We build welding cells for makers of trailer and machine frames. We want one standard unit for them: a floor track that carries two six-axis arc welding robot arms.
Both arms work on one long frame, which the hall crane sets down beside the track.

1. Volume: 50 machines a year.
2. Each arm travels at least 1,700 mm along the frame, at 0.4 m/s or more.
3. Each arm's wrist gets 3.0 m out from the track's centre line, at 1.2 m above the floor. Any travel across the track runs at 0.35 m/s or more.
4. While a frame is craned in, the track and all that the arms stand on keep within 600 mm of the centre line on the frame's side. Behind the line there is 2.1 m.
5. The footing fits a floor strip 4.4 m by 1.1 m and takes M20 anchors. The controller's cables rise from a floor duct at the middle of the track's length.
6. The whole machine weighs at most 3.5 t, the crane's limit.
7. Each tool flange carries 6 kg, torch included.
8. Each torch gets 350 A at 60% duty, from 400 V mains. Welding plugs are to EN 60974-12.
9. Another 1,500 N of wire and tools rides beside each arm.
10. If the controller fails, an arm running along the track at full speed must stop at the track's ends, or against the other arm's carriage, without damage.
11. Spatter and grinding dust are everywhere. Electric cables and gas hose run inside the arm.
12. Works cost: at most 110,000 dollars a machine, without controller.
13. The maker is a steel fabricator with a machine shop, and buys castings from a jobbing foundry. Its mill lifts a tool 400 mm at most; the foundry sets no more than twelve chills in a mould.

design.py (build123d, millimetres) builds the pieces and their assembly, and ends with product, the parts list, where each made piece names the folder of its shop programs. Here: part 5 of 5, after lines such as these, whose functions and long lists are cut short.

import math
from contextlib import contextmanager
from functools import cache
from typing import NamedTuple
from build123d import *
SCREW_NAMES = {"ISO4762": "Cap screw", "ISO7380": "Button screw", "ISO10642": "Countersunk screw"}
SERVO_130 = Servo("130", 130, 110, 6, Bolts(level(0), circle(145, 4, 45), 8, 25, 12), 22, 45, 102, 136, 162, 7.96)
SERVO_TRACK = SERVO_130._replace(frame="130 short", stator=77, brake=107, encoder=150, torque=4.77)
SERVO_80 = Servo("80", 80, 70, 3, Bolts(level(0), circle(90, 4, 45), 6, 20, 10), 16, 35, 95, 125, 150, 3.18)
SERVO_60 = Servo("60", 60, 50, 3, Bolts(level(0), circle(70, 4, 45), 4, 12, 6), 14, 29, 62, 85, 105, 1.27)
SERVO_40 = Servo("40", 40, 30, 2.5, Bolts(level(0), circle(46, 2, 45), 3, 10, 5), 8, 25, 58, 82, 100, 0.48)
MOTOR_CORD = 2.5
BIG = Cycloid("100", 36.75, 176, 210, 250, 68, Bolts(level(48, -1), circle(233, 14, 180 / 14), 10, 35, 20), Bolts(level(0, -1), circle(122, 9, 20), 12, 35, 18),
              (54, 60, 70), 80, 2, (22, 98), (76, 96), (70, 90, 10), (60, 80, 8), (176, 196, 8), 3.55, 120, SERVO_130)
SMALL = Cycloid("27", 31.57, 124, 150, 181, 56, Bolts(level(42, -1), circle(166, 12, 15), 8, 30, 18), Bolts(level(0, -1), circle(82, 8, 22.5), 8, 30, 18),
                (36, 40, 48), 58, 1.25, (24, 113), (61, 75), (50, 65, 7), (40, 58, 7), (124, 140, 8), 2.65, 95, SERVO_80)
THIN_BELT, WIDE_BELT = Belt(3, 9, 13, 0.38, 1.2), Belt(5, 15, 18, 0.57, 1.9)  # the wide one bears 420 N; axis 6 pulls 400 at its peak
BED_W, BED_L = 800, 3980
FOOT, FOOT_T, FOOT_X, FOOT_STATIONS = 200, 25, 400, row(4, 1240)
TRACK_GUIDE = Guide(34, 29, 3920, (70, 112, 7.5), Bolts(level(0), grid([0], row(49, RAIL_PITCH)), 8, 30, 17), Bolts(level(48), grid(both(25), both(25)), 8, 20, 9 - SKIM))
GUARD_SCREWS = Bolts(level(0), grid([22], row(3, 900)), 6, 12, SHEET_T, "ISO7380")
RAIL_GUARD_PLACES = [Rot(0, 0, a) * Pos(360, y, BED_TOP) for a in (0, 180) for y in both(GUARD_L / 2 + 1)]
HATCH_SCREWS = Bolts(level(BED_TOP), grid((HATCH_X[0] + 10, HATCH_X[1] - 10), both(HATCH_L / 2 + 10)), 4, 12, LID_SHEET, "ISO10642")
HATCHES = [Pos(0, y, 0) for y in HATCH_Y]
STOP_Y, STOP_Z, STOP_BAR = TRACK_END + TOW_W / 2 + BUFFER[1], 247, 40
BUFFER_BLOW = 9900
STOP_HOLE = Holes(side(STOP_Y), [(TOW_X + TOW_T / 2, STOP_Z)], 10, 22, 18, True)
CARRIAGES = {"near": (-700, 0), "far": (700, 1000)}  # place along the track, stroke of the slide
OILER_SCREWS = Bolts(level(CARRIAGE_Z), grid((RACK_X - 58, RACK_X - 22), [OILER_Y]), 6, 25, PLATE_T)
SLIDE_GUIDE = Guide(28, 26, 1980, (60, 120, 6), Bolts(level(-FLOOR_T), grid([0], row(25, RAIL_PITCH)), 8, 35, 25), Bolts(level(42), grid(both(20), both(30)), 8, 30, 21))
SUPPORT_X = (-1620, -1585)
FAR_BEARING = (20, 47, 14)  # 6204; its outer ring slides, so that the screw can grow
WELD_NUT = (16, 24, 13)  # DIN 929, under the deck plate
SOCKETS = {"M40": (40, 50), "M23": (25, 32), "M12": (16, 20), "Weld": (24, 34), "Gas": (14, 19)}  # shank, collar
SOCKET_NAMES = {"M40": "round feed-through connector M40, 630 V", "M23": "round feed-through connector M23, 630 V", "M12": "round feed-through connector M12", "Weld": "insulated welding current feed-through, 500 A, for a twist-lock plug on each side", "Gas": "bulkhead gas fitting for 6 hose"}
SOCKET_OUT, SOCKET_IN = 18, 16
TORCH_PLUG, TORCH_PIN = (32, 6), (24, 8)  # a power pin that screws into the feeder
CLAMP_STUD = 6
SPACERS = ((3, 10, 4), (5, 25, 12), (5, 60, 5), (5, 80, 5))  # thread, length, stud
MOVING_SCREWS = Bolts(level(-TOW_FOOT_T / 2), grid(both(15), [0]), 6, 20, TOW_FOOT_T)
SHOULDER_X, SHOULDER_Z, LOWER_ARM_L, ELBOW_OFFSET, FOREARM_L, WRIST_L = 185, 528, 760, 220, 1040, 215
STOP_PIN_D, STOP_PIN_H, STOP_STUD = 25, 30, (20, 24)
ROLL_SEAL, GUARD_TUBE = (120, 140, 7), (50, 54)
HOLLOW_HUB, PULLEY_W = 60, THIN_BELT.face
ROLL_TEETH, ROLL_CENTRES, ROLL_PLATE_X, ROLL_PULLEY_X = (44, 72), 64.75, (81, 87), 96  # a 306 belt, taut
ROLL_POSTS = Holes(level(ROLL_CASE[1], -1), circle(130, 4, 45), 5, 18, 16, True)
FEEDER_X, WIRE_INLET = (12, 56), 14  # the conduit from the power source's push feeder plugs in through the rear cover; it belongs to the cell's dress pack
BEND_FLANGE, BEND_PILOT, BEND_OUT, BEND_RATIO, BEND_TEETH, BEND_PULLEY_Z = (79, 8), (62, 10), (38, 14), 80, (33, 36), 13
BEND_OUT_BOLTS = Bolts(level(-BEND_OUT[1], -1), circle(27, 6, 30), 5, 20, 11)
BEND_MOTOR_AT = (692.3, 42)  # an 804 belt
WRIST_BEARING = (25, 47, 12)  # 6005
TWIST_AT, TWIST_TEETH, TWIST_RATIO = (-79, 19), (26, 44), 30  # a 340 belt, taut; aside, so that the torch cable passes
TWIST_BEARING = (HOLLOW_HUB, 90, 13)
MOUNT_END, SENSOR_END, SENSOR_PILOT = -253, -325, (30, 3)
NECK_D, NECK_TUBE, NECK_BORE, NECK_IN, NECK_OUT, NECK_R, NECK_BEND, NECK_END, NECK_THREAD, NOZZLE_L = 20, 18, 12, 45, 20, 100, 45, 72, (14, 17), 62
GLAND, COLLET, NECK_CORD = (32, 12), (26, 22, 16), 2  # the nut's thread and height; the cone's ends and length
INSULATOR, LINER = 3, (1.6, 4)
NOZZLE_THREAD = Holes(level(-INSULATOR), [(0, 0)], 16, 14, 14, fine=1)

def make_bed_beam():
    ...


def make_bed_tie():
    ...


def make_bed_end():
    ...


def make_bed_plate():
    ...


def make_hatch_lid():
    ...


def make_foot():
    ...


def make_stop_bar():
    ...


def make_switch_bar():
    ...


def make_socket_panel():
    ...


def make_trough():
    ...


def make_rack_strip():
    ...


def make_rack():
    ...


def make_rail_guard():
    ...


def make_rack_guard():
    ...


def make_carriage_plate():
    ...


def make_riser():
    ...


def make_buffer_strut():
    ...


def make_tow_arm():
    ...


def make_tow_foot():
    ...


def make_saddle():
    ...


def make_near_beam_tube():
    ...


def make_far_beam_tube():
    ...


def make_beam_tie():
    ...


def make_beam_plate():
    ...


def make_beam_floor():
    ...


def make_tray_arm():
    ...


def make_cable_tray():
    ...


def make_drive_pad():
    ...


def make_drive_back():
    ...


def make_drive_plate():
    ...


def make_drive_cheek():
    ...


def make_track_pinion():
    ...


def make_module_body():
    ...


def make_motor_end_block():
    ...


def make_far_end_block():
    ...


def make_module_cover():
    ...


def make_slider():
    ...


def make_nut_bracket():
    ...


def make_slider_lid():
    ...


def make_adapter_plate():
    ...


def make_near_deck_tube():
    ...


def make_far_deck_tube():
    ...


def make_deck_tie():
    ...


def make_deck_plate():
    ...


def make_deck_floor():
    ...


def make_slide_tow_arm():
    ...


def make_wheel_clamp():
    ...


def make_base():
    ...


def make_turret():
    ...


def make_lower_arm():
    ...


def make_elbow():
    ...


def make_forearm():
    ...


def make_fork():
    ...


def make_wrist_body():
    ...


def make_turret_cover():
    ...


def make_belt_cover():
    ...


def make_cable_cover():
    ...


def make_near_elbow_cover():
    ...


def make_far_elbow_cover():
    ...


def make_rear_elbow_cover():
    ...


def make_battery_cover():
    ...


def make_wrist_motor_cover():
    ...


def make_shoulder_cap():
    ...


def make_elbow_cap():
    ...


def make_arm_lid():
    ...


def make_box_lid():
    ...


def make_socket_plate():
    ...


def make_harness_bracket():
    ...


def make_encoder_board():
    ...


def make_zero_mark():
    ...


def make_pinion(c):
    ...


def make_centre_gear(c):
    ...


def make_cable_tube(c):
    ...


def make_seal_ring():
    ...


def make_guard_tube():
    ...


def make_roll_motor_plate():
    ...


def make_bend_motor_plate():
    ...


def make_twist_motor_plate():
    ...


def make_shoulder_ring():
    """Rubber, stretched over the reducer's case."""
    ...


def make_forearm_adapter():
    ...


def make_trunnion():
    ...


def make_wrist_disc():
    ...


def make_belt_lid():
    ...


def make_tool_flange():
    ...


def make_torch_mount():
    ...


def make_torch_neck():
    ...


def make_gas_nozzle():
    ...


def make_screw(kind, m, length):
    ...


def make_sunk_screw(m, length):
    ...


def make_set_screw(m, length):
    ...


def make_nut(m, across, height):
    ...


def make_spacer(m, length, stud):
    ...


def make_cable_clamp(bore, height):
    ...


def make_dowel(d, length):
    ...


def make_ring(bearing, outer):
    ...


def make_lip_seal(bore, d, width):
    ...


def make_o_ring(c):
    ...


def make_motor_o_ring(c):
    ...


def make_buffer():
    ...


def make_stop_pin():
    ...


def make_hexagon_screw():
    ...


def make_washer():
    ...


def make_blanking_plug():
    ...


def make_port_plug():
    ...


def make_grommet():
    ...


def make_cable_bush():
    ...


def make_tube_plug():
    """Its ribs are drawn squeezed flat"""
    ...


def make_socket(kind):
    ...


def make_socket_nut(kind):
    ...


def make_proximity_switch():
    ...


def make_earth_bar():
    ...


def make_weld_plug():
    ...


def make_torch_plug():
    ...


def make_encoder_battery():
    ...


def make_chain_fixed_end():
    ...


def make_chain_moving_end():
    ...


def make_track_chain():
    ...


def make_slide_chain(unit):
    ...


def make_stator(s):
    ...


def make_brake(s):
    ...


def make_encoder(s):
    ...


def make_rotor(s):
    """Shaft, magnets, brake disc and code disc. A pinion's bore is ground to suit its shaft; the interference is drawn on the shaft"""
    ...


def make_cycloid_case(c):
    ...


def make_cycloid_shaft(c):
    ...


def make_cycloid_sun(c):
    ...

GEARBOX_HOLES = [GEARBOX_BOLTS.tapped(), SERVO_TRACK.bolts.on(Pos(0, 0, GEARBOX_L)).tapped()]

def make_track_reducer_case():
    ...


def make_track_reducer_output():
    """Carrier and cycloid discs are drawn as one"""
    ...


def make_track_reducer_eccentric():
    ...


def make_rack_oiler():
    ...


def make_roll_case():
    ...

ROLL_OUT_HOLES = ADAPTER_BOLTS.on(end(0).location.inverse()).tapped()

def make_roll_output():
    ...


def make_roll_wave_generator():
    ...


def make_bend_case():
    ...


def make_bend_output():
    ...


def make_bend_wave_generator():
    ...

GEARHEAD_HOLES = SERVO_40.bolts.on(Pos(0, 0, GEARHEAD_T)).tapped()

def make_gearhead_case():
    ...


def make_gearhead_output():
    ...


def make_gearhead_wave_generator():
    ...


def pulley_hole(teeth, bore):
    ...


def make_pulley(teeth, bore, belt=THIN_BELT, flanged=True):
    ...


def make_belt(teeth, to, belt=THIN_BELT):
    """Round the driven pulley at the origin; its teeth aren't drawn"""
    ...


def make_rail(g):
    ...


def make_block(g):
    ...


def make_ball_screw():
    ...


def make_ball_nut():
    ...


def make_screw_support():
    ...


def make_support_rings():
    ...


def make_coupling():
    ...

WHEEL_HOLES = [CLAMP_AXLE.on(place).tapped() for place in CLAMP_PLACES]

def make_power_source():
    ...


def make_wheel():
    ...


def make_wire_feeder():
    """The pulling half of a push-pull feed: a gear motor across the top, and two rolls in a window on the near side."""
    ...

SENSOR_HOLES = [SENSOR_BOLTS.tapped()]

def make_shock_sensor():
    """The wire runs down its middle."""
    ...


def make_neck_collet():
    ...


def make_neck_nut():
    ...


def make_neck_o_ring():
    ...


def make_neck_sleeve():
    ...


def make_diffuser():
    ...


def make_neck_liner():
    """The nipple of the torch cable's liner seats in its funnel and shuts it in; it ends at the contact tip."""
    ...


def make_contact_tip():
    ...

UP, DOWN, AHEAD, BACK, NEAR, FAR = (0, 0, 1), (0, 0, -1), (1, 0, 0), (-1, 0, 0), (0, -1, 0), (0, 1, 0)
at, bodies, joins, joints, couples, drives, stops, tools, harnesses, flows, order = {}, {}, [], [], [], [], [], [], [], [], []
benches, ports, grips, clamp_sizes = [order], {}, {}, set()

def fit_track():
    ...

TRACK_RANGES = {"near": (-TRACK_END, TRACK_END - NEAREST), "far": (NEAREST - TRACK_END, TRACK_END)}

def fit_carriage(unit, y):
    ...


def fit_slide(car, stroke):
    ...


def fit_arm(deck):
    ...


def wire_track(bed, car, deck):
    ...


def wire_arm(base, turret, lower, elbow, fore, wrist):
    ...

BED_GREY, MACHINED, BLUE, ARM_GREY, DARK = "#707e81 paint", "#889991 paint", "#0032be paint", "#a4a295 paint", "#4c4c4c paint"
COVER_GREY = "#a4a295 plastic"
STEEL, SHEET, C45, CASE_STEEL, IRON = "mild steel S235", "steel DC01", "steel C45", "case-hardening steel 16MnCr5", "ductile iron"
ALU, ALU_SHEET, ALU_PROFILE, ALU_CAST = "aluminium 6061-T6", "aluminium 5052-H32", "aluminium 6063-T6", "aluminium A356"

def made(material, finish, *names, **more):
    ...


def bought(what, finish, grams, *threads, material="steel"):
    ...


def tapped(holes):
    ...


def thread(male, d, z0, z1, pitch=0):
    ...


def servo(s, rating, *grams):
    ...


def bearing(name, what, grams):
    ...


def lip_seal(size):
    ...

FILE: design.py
def cycloid(c, rated, race, *grams):
    what = f"hollow cycloidal reducer RV-{c.size}C, {c.ratio}:1, {rated} N m, with angular contact main bearings"
    return {f"Reducer {c.size} case": bought(what, ARM_GREY, grams[0]), f"Reducer {c.size} output": bought(what, "steel", grams[1], c.shaft_bolts.tapped()), f"Reducer {c.size} sun": bought(what, "steel", grams[2]),
            **bearing(f"Gear bearing {c.size}", f"ball bearing {race}", grams[3]), f"Tube seal {c.size}": lip_seal(c.tube_seal), f"Output seal {c.size}": lip_seal(c.shaft_seal),
            f"O-ring {c.size}": {"bought": f"ORING {int(c.pilot - 1.8 * c.cord)}x{c.cord}"}, f"Motor O-ring {c.size}": {"bought": f"ORING {c.servo.pilot - 2 * MOTOR_CORD:g}x{MOTOR_CORD}"}}


def together(**axes):
    return {f"{unit} axis {name[1]}": value * (way if name[1] in "1467" else 1) for unit, way in zip(CARRIAGES, (1, -1)) for name, value in axes.items()}


if __name__ == "__main__":
    bed, feet = fit_track()
    for unit, (along, stroke) in CARRIAGES.items():
        carriage = fit_carriage(unit, along)
        deck = fit_slide(carriage, stroke)
        wire_arm(*fit_arm(deck))
        wire_track(bed, carriage, deck)
    for place in RAIL_GUARD_PLACES:
        (bed * place).put("Rail guard", AHEAD, 160)
    bed.screw(*[GUARD_SCREWS.on(place) for place in RAIL_GUARD_PLACES])
    for place in HATCHES:
        bed.put("Hatch lid", UP, 8, place, then=[(0, math.copysign(BED_L / 2, place.position.Y), 0)])
    bed.screw(*[HATCH_SCREWS.on(place) for place in HATCHES])

    def placed(name, piece):
        return [place * piece for place in at[name]]

    assembly = Compound(children=[
        *placed("Foot", make_foot()),  # Foot
        *placed("Bed beam", make_bed_beam()),  # Bed beam
        *placed("Bed tie", make_bed_tie()),  # Bed tie
        *placed("Trough", make_trough()),  # Trough
        *placed("Socket panel", make_socket_panel()),  # Socket panel
        *placed("Stop bar", make_stop_bar()),  # Stop bar
        *placed("Switch bar", make_switch_bar()),  # Switch bar
        *placed("Bed end", make_bed_end()),  # Bed end
        *placed("Bed plate", make_bed_plate()),  # Bed plate
        *placed("Levelling screw", make_set_screw(20, FOOT_T)),  # Levelling screw
        *placed("Cable clamp 9x15", make_cable_clamp(9, 15)),  # Cable clamp 9x15
        *placed("Buffer", make_buffer()),  # Buffer
        *placed("Proximity switch", make_proximity_switch()),  # Proximity switch
        *placed("Switch nut", make_nut(12, 17, 4)),  # Switch nut
        *placed("M40 socket", make_socket("M40")),  # M40 socket
        *placed("M40 socket nut", make_socket_nut("M40")),  # M40 socket nut
        *placed("M23 socket", make_socket("M23")),  # M23 socket
        *placed("M23 socket nut", make_socket_nut("M23")),  # M23 socket nut
        *placed("Gas socket", make_socket("Gas")),  # Gas socket
        *placed("Gas socket nut", make_socket_nut("Gas")),  # Gas socket nut
        *placed("M12 socket", make_socket("M12")),  # M12 socket
        *placed("M12 socket nut", make_socket_nut("M12")),  # M12 socket nut
        *placed("Weld socket", make_socket("Weld")),  # Weld socket
        *placed("Weld socket nut", make_socket_nut("Weld")),  # Weld socket nut
        *placed("Weld plug", make_weld_plug()),  # Weld plug
        *placed("Nut M6", make_nut(6, 10, 5.2)),  # Nut M6
        *placed("Chain fixed end", make_chain_fixed_end()),  # Chain fixed end
        *placed("Track chain", make_track_chain()),  # Track chain
        *placed("Track rail", make_rail(TRACK_GUIDE)),  # Track rail
        *placed("Rack strip", make_rack_strip()),  # Rack strip
        *placed("Rack", make_rack()),  # Rack
        *placed("Rack guard", make_rack_guard()),  # Rack guard
        *placed("Track block", make_block(TRACK_GUIDE)),  # Track block
        *placed("Carriage plate", make_carriage_plate()),  # Carriage plate
        *placed("Riser", make_riser()),  # Riser
        *placed("Buffer strut", make_buffer_strut()),  # Buffer strut
        *placed("Tow arm", make_tow_arm()),  # Tow arm
        *placed("Tow foot", make_tow_foot()),  # Tow foot
        *placed("Rack oiler", make_rack_oiler()),  # Rack oiler
        *placed("Chain moving end", make_chain_moving_end()),  # Chain moving end
        *placed("Cable clamp 40x47", make_cable_clamp(40, 47)),  # Cable clamp 40x47
        *placed("Saddle", make_saddle()),  # Saddle
        *placed("Near beam tube", make_near_beam_tube()),  # Near beam tube
        *placed("Far beam tube", make_far_beam_tube()),  # Far beam tube
        *placed("Beam tie", make_beam_tie()),  # Beam tie
        *placed("Beam floor", make_beam_floor()),  # Beam floor
        *placed("Beam plate", make_beam_plate()),  # Beam plate
        *placed("Drive pad", make_drive_pad()),  # Drive pad
        *placed("Tray arm", make_tray_arm()),  # Tray arm
        *placed("Tube plug", make_tube_plug()),  # Tube plug
        *placed("Cable bush", make_cable_bush()),  # Cable bush
        *placed("Cable clamp 15x15", make_cable_clamp(15, 15)),  # Cable clamp 15x15
        *placed("Cable tray", make_cable_tray()),  # Cable tray
        *placed("Near slide chain", make_slide_chain("near")),  # Near slide chain
        *placed("Drive plate", make_drive_plate()),  # Drive plate
        *placed("Drive back", make_drive_back()),  # Drive back
        *placed("Drive cheek", make_drive_cheek()),  # Drive cheek
        *placed("Track reducer output", make_track_reducer_output()),  # Track reducer output
        *placed("Track reducer eccentric", make_track_reducer_eccentric()),  # Track reducer eccentric
        *placed("Track reducer case", make_track_reducer_case()),  # Track reducer case
        *placed("Track pinion", make_track_pinion()),  # Track pinion
        *placed("Motor 130 short stator", make_stator(SERVO_TRACK)),  # Motor 130 short stator
        *placed("Motor 130 short rotor", make_rotor(SERVO_TRACK)),  # Motor 130 short rotor
        *placed("Motor 130 short brake", make_brake(SERVO_TRACK)),  # Motor 130 short brake
        *placed("Motor 130 short encoder", make_encoder(SERVO_TRACK)),  # Motor 130 short encoder
        *placed("Module body", make_module_body()),  # Module body
        *placed("Slide rail", make_rail(SLIDE_GUIDE)),  # Slide rail
        *placed("Slide block", make_block(SLIDE_GUIDE)),  # Slide block
        *placed("Ball screw", make_ball_screw()),  # Ball screw

        *placed("Ball nut", make_ball_nut()),  # Ball nut
        *placed("Nut bracket", make_nut_bracket()),  # Nut bracket
        *placed("Screw support", make_screw_support()),  # Screw support
        *placed("Screw support rings", make_support_rings()),  # Screw support rings
        *placed("Lock nut", make_nut(20, 30, 11)),  # Lock nut
        *placed("Coupling", make_coupling()),  # Coupling
        *placed("Slider", make_slider()),  # Slider
        *placed("Motor end block", make_motor_end_block()),  # Motor end block
        *placed("Far end block", make_far_end_block()),  # Far end block
        *placed("Screw bearing inner ring", make_ring(FAR_BEARING, False)),  # Screw bearing inner ring
        *placed("Screw bearing outer ring", make_ring(FAR_BEARING, True)),  # Screw bearing outer ring
        *placed("Motor 80 stator", make_stator(SERVO_80)),  # Motor 80 stator
        *placed("Motor 80 rotor", make_rotor(SERVO_80)),  # Motor 80 rotor
        *placed("Motor 80 brake", make_brake(SERVO_80)),  # Motor 80 brake
        *placed("Motor 80 encoder", make_encoder(SERVO_80)),  # Motor 80 encoder
        *placed("Module cover", make_module_cover()),  # Module cover
        *placed("Port plug", make_port_plug()),  # Port plug
        *placed("Slider lid", make_slider_lid()),  # Slider lid
        *placed("Adapter plate", make_adapter_plate()),  # Adapter plate
        *placed("Near deck tube", make_near_deck_tube()),  # Near deck tube
        *placed("Far deck tube", make_far_deck_tube()),  # Far deck tube
        *placed("Deck tie", make_deck_tie()),  # Deck tie
        *placed("Deck floor", make_deck_floor()),  # Deck floor
        *placed("Deck plate", make_deck_plate()),  # Deck plate
        *placed("Weld nut", make_nut(*WELD_NUT)),  # Weld nut
        *placed("Slide tow arm", make_slide_tow_arm()),  # Slide tow arm
        *placed("Cable clamp 37x47", make_cable_clamp(37, 47)),  # Cable clamp 37x47
        *placed("Cable clamp 26x40", make_cable_clamp(26, 40)),  # Cable clamp 26x40
        *placed("Cable clamp 33x40", make_cable_clamp(33, 40)),  # Cable clamp 33x40
        *placed("Power source", make_power_source()),  # Power source
        *placed("Power source wheel", make_wheel()),  # Power source wheel
        *placed("Wheel clamp", make_wheel_clamp()),  # Wheel clamp
        *placed("Dowel 8x24", make_dowel(8, 24)),  # Dowel 8x24
        *placed("Turret", make_turret()),  # Turret
        *placed("Tube seal 100", make_lip_seal(*BIG.tube_seal)),  # Tube seal 100
        *placed("Gear bearing 100 inner ring", make_ring(BIG.bearing, False)),  # Gear bearing 100 inner ring
        *placed("Gear bearing 100 outer ring", make_ring(BIG.bearing, True)),  # Gear bearing 100 outer ring
        *placed("Reducer 100 case", make_cycloid_case(BIG)),  # Reducer 100 case
        *placed("Reducer 100 output", make_cycloid_shaft(BIG)),  # Reducer 100 output
        *placed("Reducer 100 sun", make_cycloid_sun(BIG)),  # Reducer 100 sun
        *placed("Centre gear 100", make_centre_gear(BIG)),  # Centre gear 100
        *placed("Output seal 100", make_lip_seal(*BIG.shaft_seal)),  # Output seal 100
        *placed("Cable tube 100", make_cable_tube(BIG)),  # Cable tube 100
        *placed("O-ring 100", make_o_ring(BIG)),  # O-ring 100
        *placed("Grease plug", make_set_screw(10, 8)),  # Grease plug
        *placed("Motor O-ring 100", make_motor_o_ring(BIG)),  # Motor O-ring 100
        *placed("Motor 130 stator", make_stator(SERVO_130)),  # Motor 130 stator
        *placed("Motor 130 rotor", make_rotor(SERVO_130)),  # Motor 130 rotor
        *placed("Motor 130 brake", make_brake(SERVO_130)),  # Motor 130 brake
        *placed("Motor 130 encoder", make_encoder(SERVO_130)),  # Motor 130 encoder
        *placed("Pinion 100", make_pinion(BIG)),  # Pinion 100
        *placed("Shoulder ring", make_shoulder_ring()),  # Shoulder ring
        *placed("Base", make_base()),  # Base
        *placed("Stop pin", make_stop_pin()),  # Stop pin
        *placed("Earth bar", make_earth_bar()),  # Earth bar
        *placed("Cable clamp 24x32", make_cable_clamp(24, 32)),  # Cable clamp 24x32
        *placed("Zero mark", make_zero_mark()),  # Zero mark
        *placed("Socket plate", make_socket_plate()),  # Socket plate
        *placed("Encoder battery", make_encoder_battery()),  # Encoder battery
        *placed("Harness bracket", make_harness_bracket()),  # Harness bracket
        *placed("Grommet", make_grommet()),  # Grommet
        *placed("Cable clamp 24x62", make_cable_clamp(24, 62)),  # Cable clamp 24x62
        *placed("Cable clamp 13x44", make_cable_clamp(13, 44)),  # Cable clamp 13x44
        *placed("Spacer M5x60", make_spacer(*SPACERS[2])),  # Spacer M5x60
        *placed("Spacer M5x80", make_spacer(*SPACERS[3])),  # Spacer M5x80
        *placed("Spacer M3x10", make_spacer(*SPACERS[0])),  # Spacer M3x10
        *placed("Encoder board", make_encoder_board()),  # Encoder board
        *placed("Lower arm", make_lower_arm()),  # Lower arm
        *placed("Washer M20", make_washer()),  # Washer M20
        *placed("Hexagon screw M20x25", make_hexagon_screw()),  # Hexagon screw M20x25
        *placed("Elbow", make_elbow()),  # Elbow
        *placed("Tube seal 27", make_lip_seal(*SMALL.tube_seal)),  # Tube seal 27
        *placed("Gear bearing 27 inner ring", make_ring(SMALL.bearing, False)),  # Gear bearing 27 inner ring
        *placed("Gear bearing 27 outer ring", make_ring(SMALL.bearing, True)),  # Gear bearing 27 outer ring
        *placed("Reducer 27 case", make_cycloid_case(SMALL)),  # Reducer 27 case
        *placed("Reducer 27 output", make_cycloid_shaft(SMALL)),  # Reducer 27 output
        *placed("Reducer 27 sun", make_cycloid_sun(SMALL)),  # Reducer 27 sun
        *placed("Centre gear 27", make_centre_gear(SMALL)),  # Centre gear 27
        *placed("Output seal 27", make_lip_seal(*SMALL.shaft_seal)),  # Output seal 27
        *placed("Cable tube 27", make_cable_tube(SMALL)),  # Cable tube 27
        *placed("O-ring 27", make_o_ring(SMALL)),  # O-ring 27
        *placed("Motor O-ring 27", make_motor_o_ring(SMALL)),  # Motor O-ring 27
        *placed("Pinion 27", make_pinion(SMALL)),  # Pinion 27
        *placed("Roll reducer case", make_roll_case()),  # Roll reducer case
        *placed("Roll reducer output", make_roll_output()),  # Roll reducer output
        *placed("Roll wave generator", make_roll_wave_generator()),  # Roll wave generator
        *placed("Pulley 72", make_pulley(ROLL_TEETH[1], HOLLOW_HUB)),  # Pulley 72
        *placed("Guard tube", make_guard_tube()),  # Guard tube
        *placed("Spacer M5x25", make_spacer(*SPACERS[1])),  # Spacer M5x25
        *placed("Seal ring", make_seal_ring()),  # Seal ring
        *placed("Roll seal", make_lip_seal(*ROLL_SEAL)),  # Roll seal
        *placed("Roll motor plate", make_roll_motor_plate()),  # Roll motor plate
        *placed("Cable clamp 9x16", make_cable_clamp(9, 16)),  # Cable clamp 9x16
        *placed("Cable clamp 7x16", make_cable_clamp(7, 16)),  # Cable clamp 7x16
        *placed("Motor 60 stator", make_stator(SERVO_60)),  # Motor 60 stator
        *placed("Motor 60 rotor", make_rotor(SERVO_60)),  # Motor 60 rotor
        *placed("Motor 60 brake", make_brake(SERVO_60)),  # Motor 60 brake
        *placed("Motor 60 encoder", make_encoder(SERVO_60)),  # Motor 60 encoder
        *placed("Pulley 44", make_pulley(ROLL_TEETH[0], SERVO_60.shaft)),  # Pulley 44
        *placed("Roll belt", make_belt(ROLL_TEETH, (0, -ROLL_CENTRES))),  # Roll belt
        *placed("Wire feeder", make_wire_feeder()),  # Wire feeder
        *placed("Torch plug", make_torch_plug()),  # Torch plug
        *placed("Forearm adapter", make_forearm_adapter()),  # Forearm adapter
        *placed("Forearm", make_forearm()),  # Forearm
        *placed("Fork", make_fork()),  # Fork
        *placed("Wrist body", make_wrist_body()),  # Wrist body
        *placed("Twist motor plate", make_twist_motor_plate()),  # Twist motor plate
        *placed("Gearhead output", make_gearhead_output()),  # Gearhead output
        *placed("Gearhead wave generator", make_gearhead_wave_generator()),  # Gearhead wave generator
        *placed("Gearhead case", make_gearhead_case()),  # Gearhead case
        *placed("Motor 40 stator", make_stator(SERVO_40)),  # Motor 40 stator
        *placed("Motor 40 rotor", make_rotor(SERVO_40)),  # Motor 40 rotor
        *placed("Motor 40 brake", make_brake(SERVO_40)),  # Motor 40 brake
        *placed("Motor 40 encoder", make_encoder(SERVO_40)),  # Motor 40 encoder
        *placed("Wrist disc", make_wrist_disc()),  # Wrist disc
        *placed("Flange bearing inner ring", make_ring(TWIST_BEARING, False)),  # Flange bearing inner ring
        *placed("Flange bearing outer ring", make_ring(TWIST_BEARING, True)),  # Flange bearing outer ring
        *placed("Tool flange", make_tool_flange()),  # Tool flange
        *placed("Dowel 4x12", make_dowel(4, 12)),  # Dowel 4x12
        *placed("Wide pulley 26", make_pulley(TWIST_TEETH[0], SERVO_60.shaft, WIDE_BELT)),  # Wide pulley 26
        *placed("Wide pulley 44", make_pulley(TWIST_TEETH[1], HOLLOW_HUB, WIDE_BELT, False)),  # Wide pulley 44
        *placed("Twist belt", make_belt(TWIST_TEETH, TWIST_AT, WIDE_BELT)),  # Twist belt
        *placed("Belt lid", make_belt_lid()),  # Belt lid
        *placed("Bend reducer output", make_bend_output()),  # Bend reducer output
        *placed("Bend wave generator", make_bend_wave_generator()),  # Bend wave generator
        *placed("Bend reducer case", make_bend_case()),  # Bend reducer case
        *placed("Pulley 36", make_pulley(BEND_TEETH[1], SERVO_40.shaft)),  # Pulley 36
        *placed("Wrist bearing inner ring", make_ring(WRIST_BEARING, False)),  # Wrist bearing inner ring
        *placed("Wrist bearing outer ring", make_ring(WRIST_BEARING, True)),  # Wrist bearing outer ring
        *placed("Trunnion", make_trunnion()),  # Trunnion
        *placed("Bend motor plate", make_bend_motor_plate()),  # Bend motor plate
        *placed("Pulley 33", make_pulley(BEND_TEETH[0], SERVO_40.shaft)),  # Pulley 33
        *placed("Bend belt", make_belt(BEND_TEETH, (BEND_MOTOR_AT[0] - FOREARM_L, BEND_MOTOR_AT[1]))),  # Bend belt
        *placed("Torch neck", make_torch_neck()),  # Torch neck
        *placed("Neck sleeve", make_neck_sleeve()),  # Neck sleeve
        *placed("Neck nut", make_neck_nut()),  # Neck nut
        *placed("Neck collet", make_neck_collet()),  # Neck collet
        *placed("Dowel 3x6", make_dowel(3, 6)),  # Dowel 3x6
        *placed("Neck O-ring", make_neck_o_ring()),  # Neck O-ring
        *placed("Neck liner", make_neck_liner()),  # Neck liner
        *placed("Shock sensor", make_shock_sensor()),  # Shock sensor
        *placed("Torch mount", make_torch_mount()),  # Torch mount
        *placed("Gas diffuser", make_diffuser()),  # Gas diffuser
        *placed("Contact tip", make_contact_tip()),  # Contact tip
        *placed("Gas nozzle", make_gas_nozzle()),  # Gas nozzle
        *placed("Box lid", make_box_lid()),  # Box lid
        *placed("Battery cover", make_battery_cover()),  # Battery cover
        *placed("Turret cover", make_turret_cover()),  # Turret cover
        *placed("Shoulder cap", make_shoulder_cap()),  # Shoulder cap
        *placed("Elbow cap", make_elbow_cap()),  # Elbow cap
        *placed("Blanking plug", make_blanking_plug()),  # Blanking plug
        *placed("Arm lid", make_arm_lid()),  # Arm lid
        *placed("Near elbow cover", make_near_elbow_cover()),  # Near elbow cover
        *placed("Far elbow cover", make_far_elbow_cover()),  # Far elbow cover
        *placed("Rear elbow cover", make_rear_elbow_cover()),  # Rear elbow cover
        *placed("Belt cover", make_belt_cover()),  # Belt cover
        *placed("Cable cover", make_cable_cover()),  # Cable cover
        *placed("Wrist motor cover", make_wrist_motor_cover()),  # Wrist motor cover
        *placed("Far slide chain", make_slide_chain("far")),  # Far slide chain
        *placed("Rail guard", make_rail_guard()),  # Rail guard
        *placed("Hatch lid", make_hatch_lid()),  # Hatch lid
        *placed("Button screw M4x10", make_screw("ISO7380", 4, 10)),  # Button screw M4x10
        *placed("Button screw M4x12", make_screw("ISO7380", 4, 12)),  # Button screw M4x12
        *placed("Button screw M5x12", make_screw("ISO7380", 5, 12)),  # Button screw M5x12
        *placed("Button screw M5x16", make_screw("ISO7380", 5, 16)),  # Button screw M5x16
        *placed("Button screw M6x12", make_screw("ISO7380", 6, 12)),  # Button screw M6x12
        *placed("Cap screw M3x6", make_screw("ISO4762", 3, 6)),  # Cap screw M3x6
        *placed("Cap screw M3x10", make_screw("ISO4762", 3, 10)),  # Cap screw M3x10
        *placed("Cap screw M3x12", make_screw("ISO4762", 3, 12)),  # Cap screw M3x12
        *placed("Cap screw M3x16", make_screw("ISO4762", 3, 16)),  # Cap screw M3x16
        *placed("Cap screw M4x12", make_screw("ISO4762", 4, 12)),  # Cap screw M4x12
        *placed("Cap screw M4x16", make_screw("ISO4762", 4, 16)),  # Cap screw M4x16
        *placed("Cap screw M4x25", make_screw("ISO4762", 4, 25)),  # Cap screw M4x25
        *placed("Cap screw M5x20", make_screw("ISO4762", 5, 20)),  # Cap screw M5x20
        *placed("Cap screw M6x10", make_screw("ISO4762", 6, 10)),  # Cap screw M6x10
        *placed("Cap screw M6x16", make_screw("ISO4762", 6, 16)),  # Cap screw M6x16
        *placed("Cap screw M6x20", make_screw("ISO4762", 6, 20)),  # Cap screw M6x20
        *placed("Cap screw M6x25", make_screw("ISO4762", 6, 25)),  # Cap screw M6x25
        *placed("Cap screw M6x30", make_screw("ISO4762", 6, 30)),  # Cap screw M6x30
        *placed("Cap screw M8x20", make_screw("ISO4762", 8, 20)),  # Cap screw M8x20
        *placed("Cap screw M8x25", make_screw("ISO4762", 8, 25)),  # Cap screw M8x25
        *placed("Cap screw M8x30", make_screw("ISO4762", 8, 30)),  # Cap screw M8x30
        *placed("Cap screw M8x35", make_screw("ISO4762", 8, 35)),  # Cap screw M8x35
        *placed("Cap screw M8x40", make_screw("ISO4762", 8, 40)),  # Cap screw M8x40
        *placed("Cap screw M8x70", make_screw("ISO4762", 8, 70)),  # Cap screw M8x70
        *placed("Cap screw M8x80", make_screw("ISO4762", 8, 80)),  # Cap screw M8x80
        *placed("Cap screw M10x35", make_screw("ISO4762", 10, 35)),  # Cap screw M10x35
        *placed("Cap screw M10x45", make_screw("ISO4762", 10, 45)),  # Cap screw M10x45
        *placed("Cap screw M12x35", make_screw("ISO4762", 12, 35)),  # Cap screw M12x35
        *placed("Cap screw M16x50", make_screw("ISO4762", 16, 50)),  # Cap screw M16x50
        *placed("Countersunk screw M4x12", make_sunk_screw(4, 12)),  # Countersunk screw M4x12
        *placed("Set screw M4x8", make_set_screw(4, 8)),  # Set screw M4x8
    ])

    TRACK_RAIL, SLIDE_RAIL = "profile rail guide size 35, 3920 long, with HGL35CA ball blocks", "profile rail guide size 30, 1980 long, with HGL30HA ball blocks"
    GEARBOX = "flat cycloidal reducer TS110, 33:1, 122 N m, 244 at peak, with its own output bearings, keyed hollow input, motor flange and stub shaft"
    BALL_SCREW, SUPPORT = "ball screw 32x20 with flanged nut, ends machined", "fixed support unit BK20 with paired angular contact bearings"
    ROLL = "hollow strain wave reducer 50:1, bore 56, 130 N m, with crossed roller bearing"
    BEND, TWIST = "strain wave reducer size 17, 80:1, 29 N m, with crossed roller bearing", "strain wave gearbox size 14, 30:1, 4 N m, with clamp hub"
    CHAIN = "closed energy chain 50x66 for hot spatter, radius 150, for side mounting, with end brackets and strain relief"
    SOURCE = "compact MIG power source 350 A, 400 V, on four wheels, with 15 kg spool, push feeder, pull feeder control, gas valve and CAN robot interface"
    product = {
        "name": "Twin arc welding robots on a floor track with cross slides",
        "yearly": 50,
        "pieces": {
            **made(STEEL, BED_GREY, "Bed beam", "Bed tie", "Bed end", "Stop bar", "Switch bar", "Socket panel", "Near beam tube", "Far beam tube", "Beam tie", "Beam floor", "Buffer strut", "Tray arm", "Near deck tube", "Far deck tube", "Deck tie", "Deck floor", "Slide tow arm"),
            **made(STEEL, MACHINED, "Foot", "Bed plate", "Rack strip", "Carriage plate", "Riser", "Tow arm", "Tow foot", "Saddle", "Beam plate", "Drive pad", "Drive back", "Drive plate", "Drive cheek", "Adapter plate", "Deck plate"),
            **made(SHEET, DARK, "Rail guard", "Rack guard"),
            **made(SHEET, BED_GREY, "Trough", "Cable tray"),
            **made(CASE_STEEL, "blackened steel", "Track pinion", "Pinion 100", "Pinion 27", "Centre gear 100", "Centre gear 27"),
            **made(C45, "steel", "Cable tube 100", "Cable tube 27", "Trunnion", "Tool flange"),
            **made(ALU_PROFILE, MACHINED, "Module body"),
            **made(ALU, BLUE, "Motor end block", "Far end block"),
            **made(ALU_SHEET, BLUE, "Module cover"),
            **made(ALU_SHEET, MACHINED, "Hatch lid"),
            **made(ALU, MACHINED, "Slider", "Slider lid", "Torch mount"),
            **made(ALU, "aluminium", "Nut bracket", "Guard tube"),
            **made(IRON, ARM_GREY, "Base", "Turret", "Lower arm"),
            **made(ALU_CAST, ARM_GREY, "Elbow", "Forearm", "Fork", "Wrist body", "Turret cover", "Belt cover", "Cable cover"),
            **made(ALU, ARM_GREY, "Seal ring", "Forearm adapter", "Wrist disc", "Belt lid", "Zero mark"),
            **made(ALU_SHEET, ARM_GREY, "Shoulder cap", "Elbow cap", "Arm lid", "Box lid", "Socket plate", "Wrist motor cover"),
            **made(STEEL, ARM_GREY, "Harness bracket", "Twist motor plate"),
            **made(STEEL, "zinc steel", "Roll motor plate", "Bend motor plate"),
            **made("rubber NBR", "#a4a295 rubber", "Shoulder ring"),
            **made(STEEL, DARK, "Wheel clamp"),
            **made("ABS V0", COVER_GREY, "Near elbow cover", "Far elbow cover", "Rear elbow cover", "Battery cover"),
            **made("copper", "copper", "Torch neck"),
            **made("copper", "nickel", "Gas nozzle", threads=tapped(NOZZLE_THREAD)),
            **made("FR4", "green", "Encoder board"),
            **servo(SERVO_130, "2.5 kW", 5200, 2100, 1600, 300),
            **servo(SERVO_TRACK, "1.5 kW", 3700, 1400, 1400, 300),
            **servo(SERVO_80, "1 kW", 1900, 800, 700, 150),
            **servo(SERVO_60, "400 W", 800, 330, 350, 80),
            **servo(SERVO_40, "150 W", 380, 130, 170, 40),
            **cycloid(BIG, 980, "61814", 7800, 11000, 700, 140),
            **cycloid(SMALL, 265, "61810", 3400, 4700, 400, 52),
            "Track reducer case": bought(GEARBOX, DARK, 4200, *GEARBOX_HOLES),
            "Track reducer output": bought(GEARBOX, "steel", 1000),
            "Track reducer eccentric": bought(GEARBOX, "steel", 340),
            "Roll reducer case": bought(ROLL, "blackened steel", 3400, ROLL_POSTS),
            "Roll reducer output": bought(ROLL, "steel", 2300, ROLL_OUT_HOLES),
            "Roll wave generator": bought(ROLL, "steel", 700),
            "Bend reducer case": bought(BEND, "blackened steel", 330),
            "Bend reducer output": bought(BEND, "steel", 170, BEND_OUT_BOLTS.tapped()),
            "Bend wave generator": bought(BEND, "steel", 55),
            "Gearhead case": bought(TWIST, "aluminium", 170, GEARHEAD_HOLES),
            "Gearhead output": bought(TWIST, "steel", 70),
            "Gearhead wave generator": bought(TWIST, "steel", 60),
            "Pulley 72": bought("timing pulley 3GT, 72 teeth, 9 wide, bored to 60", "aluminium", 28, material="aluminium"),
            **{f"Pulley {teeth}": bought(f"timing pulley 3GT, {teeth} teeth, 9 wide, bore {bore}, tapped M4", "aluminium", grams, pulley_hole(teeth, bore), material="aluminium") for teeth, bore, grams in ((44, 14, 40), (36, 8, 28), (33, 8, 23))},
            **{f"{name} belt": bought(f"timing belt {length}-3GT-9", "black rubber", round(length / 40), material="rubber") for name, length in (("Roll", 306), ("Bend", 804))},
            "Twist belt": bought("timing belt 340-5GT-15", "black rubber", 20, material="rubber"),
            "Wide pulley 26": bought("timing pulley 5GT, 26 teeth, 15 wide, bore 14 with keyway", "aluminium", 52, material="aluminium"),
            "Wide pulley 44": bought("timing pulley 5GT, 44 teeth, 15 wide, without flanges, bored to 60", "aluminium", 34, material="aluminium"),
            **bearing("Flange bearing", "crossed roller bearing RB6013 UU", 300),
            **{f"{name} {ring} ring": {"bought": f"BEARING {number}"} for name, number in (("Wrist bearing", 6005), ("Screw bearing", 6204)) for ring in ("inner", "outer")},
            "Roll seal": lip_seal(ROLL_SEAL),
            "Track rail": bought(TRACK_RAIL, "steel", 24700),
            "Track block": bought(TRACK_RAIL, "steel", 1150, TRACK_GUIDE.block_bolts.tapped()),
            "Rack": bought("rack module 4, 30x40, 40 teeth, hardened and ground, quality 6, with ends machined for butting", "steel", 4050),
            "Rack oiler": bought("wick oiler for racks, 60 ml, with brush", "black plastic", 110, OILER_SCREWS.tapped(), material="PA6"),
            "Slide rail": bought(SLIDE_RAIL, "steel", 8850),
            "Slide block": bought(SLIDE_RAIL, "steel", 1030, SLIDE_GUIDE.block_bolts.tapped()),
            "Ball screw": bought(BALL_SCREW, "steel", 11500, thread(True, 20, -1636, SUPPORT_X[0], 1)),
            "Ball nut": bought(BALL_SCREW, "steel", 900),
            "Screw support": bought(SUPPORT, "blackened steel", 1000),
            "Screw support rings": bought(SUPPORT, "steel", 110),
            "Lock nut": bought("precision lock nut M20x1", "blackened steel", 40, thread(False, 20, 0, 11, 1)),
            "Coupling": bought("clamp disc coupling 40x50, bores 16, 12 N m", "aluminium", 140, material="aluminium"),
            "Buffer": bought("hydraulic buffer 30x90, stroke 23, with M10 stud", "blackened steel", 330, thread(True, 10, 0, -14)),
            "Stop pin": bought("stop pin M20, class 10.9, with polyurethane sleeve 25x30", ARM_GREY, 135, thread(True, STOP_STUD[0], 0, -STOP_STUD[1])),  # 350 MPa at the peak of axis 1; renewed after a crash
            "Earth bar": bought("earth bar with seven screw terminals", "brass", 60, material="brass"),
            "Weld plug": bought("twist-lock welding plug 500 A in a rubber boot; all its leads are swaged into one barrel", "black rubber", 130, material="brass"),
            "Proximity switch": bought("inductive proximity switch M12x1, 4 mm range, 24 V, PNP, make and break outputs, with M12 plug", "steel", 25, thread(True, 12, 20, -23, 1)),
            "Switch nut": bought("thin nut M12x1", "steel", 4, thread(False, 12, 0, 4, 1)),
            "Weld nut": bought("hexagon weld nut DIN 929 M16", BED_GREY, 29, thread(False, 16, 0, WELD_NUT[2])),
            "Grease plug": bought("taper plug DIN 906 M10x1", "zinc steel", 3, thread(True, 10, 0, -8, 1)),
            **{name: bought(CHAIN, "black plastic", grams, material="PA6-GF30") for name, grams in (("Track chain", 1700), ("Near slide chain", 1200), ("Far slide chain", 1200), ("Chain fixed end", 90))},
            "Chain moving end": bought(CHAIN, "black plastic", 100, MOVING_SCREWS.tapped(), material="PA6-GF30"),
            "Tube plug": bought("ribbed plug for square tube 75x6", "black plastic", 20, material="HDPE"),
            "Cable bush": bought("snap-in cable bush for a 50 hole, 75 long", "black plastic", 20, material="PA6"),
            "Blanking plug": bought("rubber blanking plug 25", COVER_GREY, 5, material="rubber"),
            "Port plug": bought("ribbed plug for a 12 hole", "#0032be plastic", 1, material="HDPE"),
            "Grommet": bought("rubber grommet for a 32 hole", "black rubber", 4, material="rubber"),
            "Encoder battery": bought("lithium battery pack 3.6 V 8.5 Ah in a holder with socket", "black plastic", 90, material="ABS"),
            **{f"{kind} socket": bought(what, "steel", 3 * SOCKETS[kind][0], thread(True, SOCKETS[kind][0], 0, -SOCKET_IN, 1.5), material="brass") for kind, what in SOCKET_NAMES.items()},
            **{f"{kind} socket nut": bought(f"ring nut M{d}x1.5", "steel", d // 3, thread(False, d, -3, -8, 1.5), material="brass") for kind, (d, _) in SOCKETS.items()},
            **{f"Spacer M{m}x{length}": bought(f"hexagon spacer bolt M{m}x{length}", "zinc steel", round(length * m / 13), thread(True, m, 0, -stud), thread(False, m, length, max(2, length - 12))) for m, length, stud in SPACERS},
            **{f"Cable clamp {bore}x{height}": bought(f"hinged cable clamp for {bore} mm, on a pillar {height} high with M5 stud", "zinc steel", round(4 + 0.4 * bore + 0.7 * height), thread(True, 5, 0, -CLAMP_STUD)) for bore, height in sorted(clamp_sizes)},
            "Power source": bought(SOURCE, DARK, 80000, *WHEEL_HOLES),
            "Power source wheel": bought(SOURCE, "#4c4c4c plastic", 40, material="PA6"),
            "Wire feeder": bought("two-roll pull feeder, 24 V 40 W gear motor with tachometer, housing and flange of insulating plastic", "#4c4c4c plastic", 750, thread(False, TORCH_PIN[0], FEEDER_X[1], FEEDER_X[1] - TORCH_PIN[1], 1), material="PA6-GF30"),
            "Torch plug": bought("insulated torch power pin with a turning M24x1 union, for current, liner, gas and two signals", "black plastic", 70, thread(True, TORCH_PIN[0], 0, -TORCH_PIN[1], 1), material="brass"),
            "Shock sensor": bought("torch shock sensor with insulated neck holder", MACHINED, 600, *SENSOR_HOLES, thread(False, GLAND[0], SENSOR_END, SENSOR_END + GLAND[1] + 1, 1.5)),
            "Neck nut": bought("insulating neck nut M32x1.5", "black plastic", 10, thread(True, GLAND[0], SENSOR_END, SENSOR_END + GLAND[1], 1.5), material="PEEK"),
            "Neck collet": bought("slit contact cone for an 18 neck", "brass", 26, material="brass"),
            "Neck sleeve": bought("glass-braided silicone sleeve 18x1, 4 kV, 260 C, spatter-proof", "#889991 rubber", 16, material="silicone"),
            "Neck O-ring": {"bought": f"ORING {NECK_TUBE}x{NECK_CORD}"},
            "Gas diffuser": bought("gas diffuser M14 with insulator, for M6 tips", "brass", 45, thread(True, 14, 0, 14, 2), thread(True, 16, -INSULATOR, -20, 1), thread(False, 6, -38, -28), material="brass"),
            "Neck liner": bought("coiled steel neck liner 4x1.6 for 1.2 wire, with funnel nipple", "steel", 22),
            "Contact tip": bought("contact tip M6 for 1.2 wire", "copper", 12, thread(True, 6, -38, -30), material="copper"),
            "Levelling screw": {"bought": "ISO4026 M20x25"},
            "Set screw M4x8": {"bought": "ISO4026 M4x8"},
            **{f"Dowel {size}": {"bought": f"ISO2338 {size}"} for size in ("8x24", "4x12", "3x6")},
            "Hexagon screw M20x25": {"bought": "ISO4017 M20x25", "finish": ARM_GREY},
            "Washer M20": {"bought": "ISO7089 M20", "finish": ARM_GREY},
            "Nut M6": {"bought": "ISO4032 M6"},
            **{name: {"bought": f"{standard} {name.split()[-1]}"} for name in at for standard, word in SCREW_NAMES.items() if name.startswith(word)},  # class 10.9, and 12.9 on the reducers; all but the earth screws get thread locker, as do studs and nuts
        },
        "bodies": bodies,
        "joins": joins,
        "joints": joints,  # each range is the axis' own; the controller keeps the arms off their power sources, themselves and each other
        "couples": couples,
        "drives": drives,
        "tools": tools,
        # Between the carriages, each meets the other, buffer on buffer, where that stands at its end of the track. In work the controller keeps them apart.
        "stops": stops + [{"joint": f"{unit} axis 7", "at": TRACK_RANGES[unit][unit == "near"] - CARRIAGES[unit][0], "between": grips["near", "buffer"] + grips["far", "buffer"]} for unit in CARRIAGES],
        # The controller's cabinet is left out. It holds drivers with torque-off inputs, a safety relay for each carriage, contactors and a fuse for each rail; its stop button and the gate of the cell's fence cut all motors and the arc, and drop all brakes.
        # For each carriage, at its socket panel:
        #   200 V three-phase from eight servo drivers, M40: motors 1 and 2 (9 A), 3 (4.5 A), 4 (2.4 A), 5 and 6 (1.2 A) by the 21-core cable and the arm harness; 7 and 8 (4.5 A) by a 6-core cable each
        #   24 V brake outputs in the same cables: 2.9 A for the arm's six, 0.8 A each for 7 and 8
        #   24 V 0.15 A, M23: the encoder board makes 5 V of it (4.9 V at the wrist) and adds the 3.6 V backup cell; encoders 1 to 6 each have a screened RS-485 pair to their own driver; shock sensor to a stop input
        #   a second M23: encoders 7 and 8, directly; all screens end on the round plugs' shells, and on GND at the board; M12: home switch to an input, overtravel switch (it breaks) to the carriage's safety relay, which cuts its drives' torque within 40 ms and drops its brakes, without the controller
        #   CAN, M12: the power source's robot interface (arc on and off, job, set-points, arc established, fault); the source opens its gas valve, pushes the wire, and drives the pull feeder in the elbow (24 V 2 A, tachometer)
        #   400 V three-phase, 18 A at 60% duty (14 A effective), fused 20 A, M23: power source; from it 350 A in arc time by 2 x 70 mm2 to the arm, 10 x 10 mm2 to the feeder and 8 x 10 mm2 to the torch
        #   the welding current comes back from the work by the panel's insulated socket and 2 x 70 mm2 through both chains
        #   earth: 4 mm2 each to bed, cross beam and deck; 2.5 mm2 to a bar on the bare iron of the arm's base, and from it a wire to each motor, as thick as its phases
        "harnesses": harnesses,
        "order": order,
        "stands": False,
        "mounted": feet,
        "show": [
            {"move": {**together(a7=-500, a1=-35, a2=20, a3=5, a5=-25), "near axis 8": 800, "far axis 8": -300}, "seconds": 2},
            {"move": together(a2=42, a3=8, a4=35, a5=-55, a6=110), "seconds": 1},
            {"move": together(a7=60, a1=8, a2=32, a3=24, a4=-35, a6=-120), "seconds": 2.5, "steady": True},
            {"move": {**together(a7=0, a1=0, a2=0, a3=0, a4=0, a5=0, a6=0, a8=0)}, "seconds": 2},
        ],
        "carries": [{"on": [f"Deck plate-{k}"], "newtons": 1500} for k in (1, 2)] + [{"on": [f"Tool flange-{k}"], "newtons": 60} for k in (1, 2)],  # a wire drum beside arm and power source; the payload
        "spec": {
            "grams": 3190000,  # two carriages of 1,060 kg, with arm and power source, and a bed of 1,070; estimates
            "size": [4280, BED_L, 2363],
            "volts": 400,
            "flows": flows,  # through each torch; hoses bring the gas there
            "loads": [{"on": "Stop bar-2", "newtons": BUFFER_BLOW, "way": FAR, "at": [STOP_HOLE.spots[0][0], STOP_Y, STOP_Z]}],
        },
    }
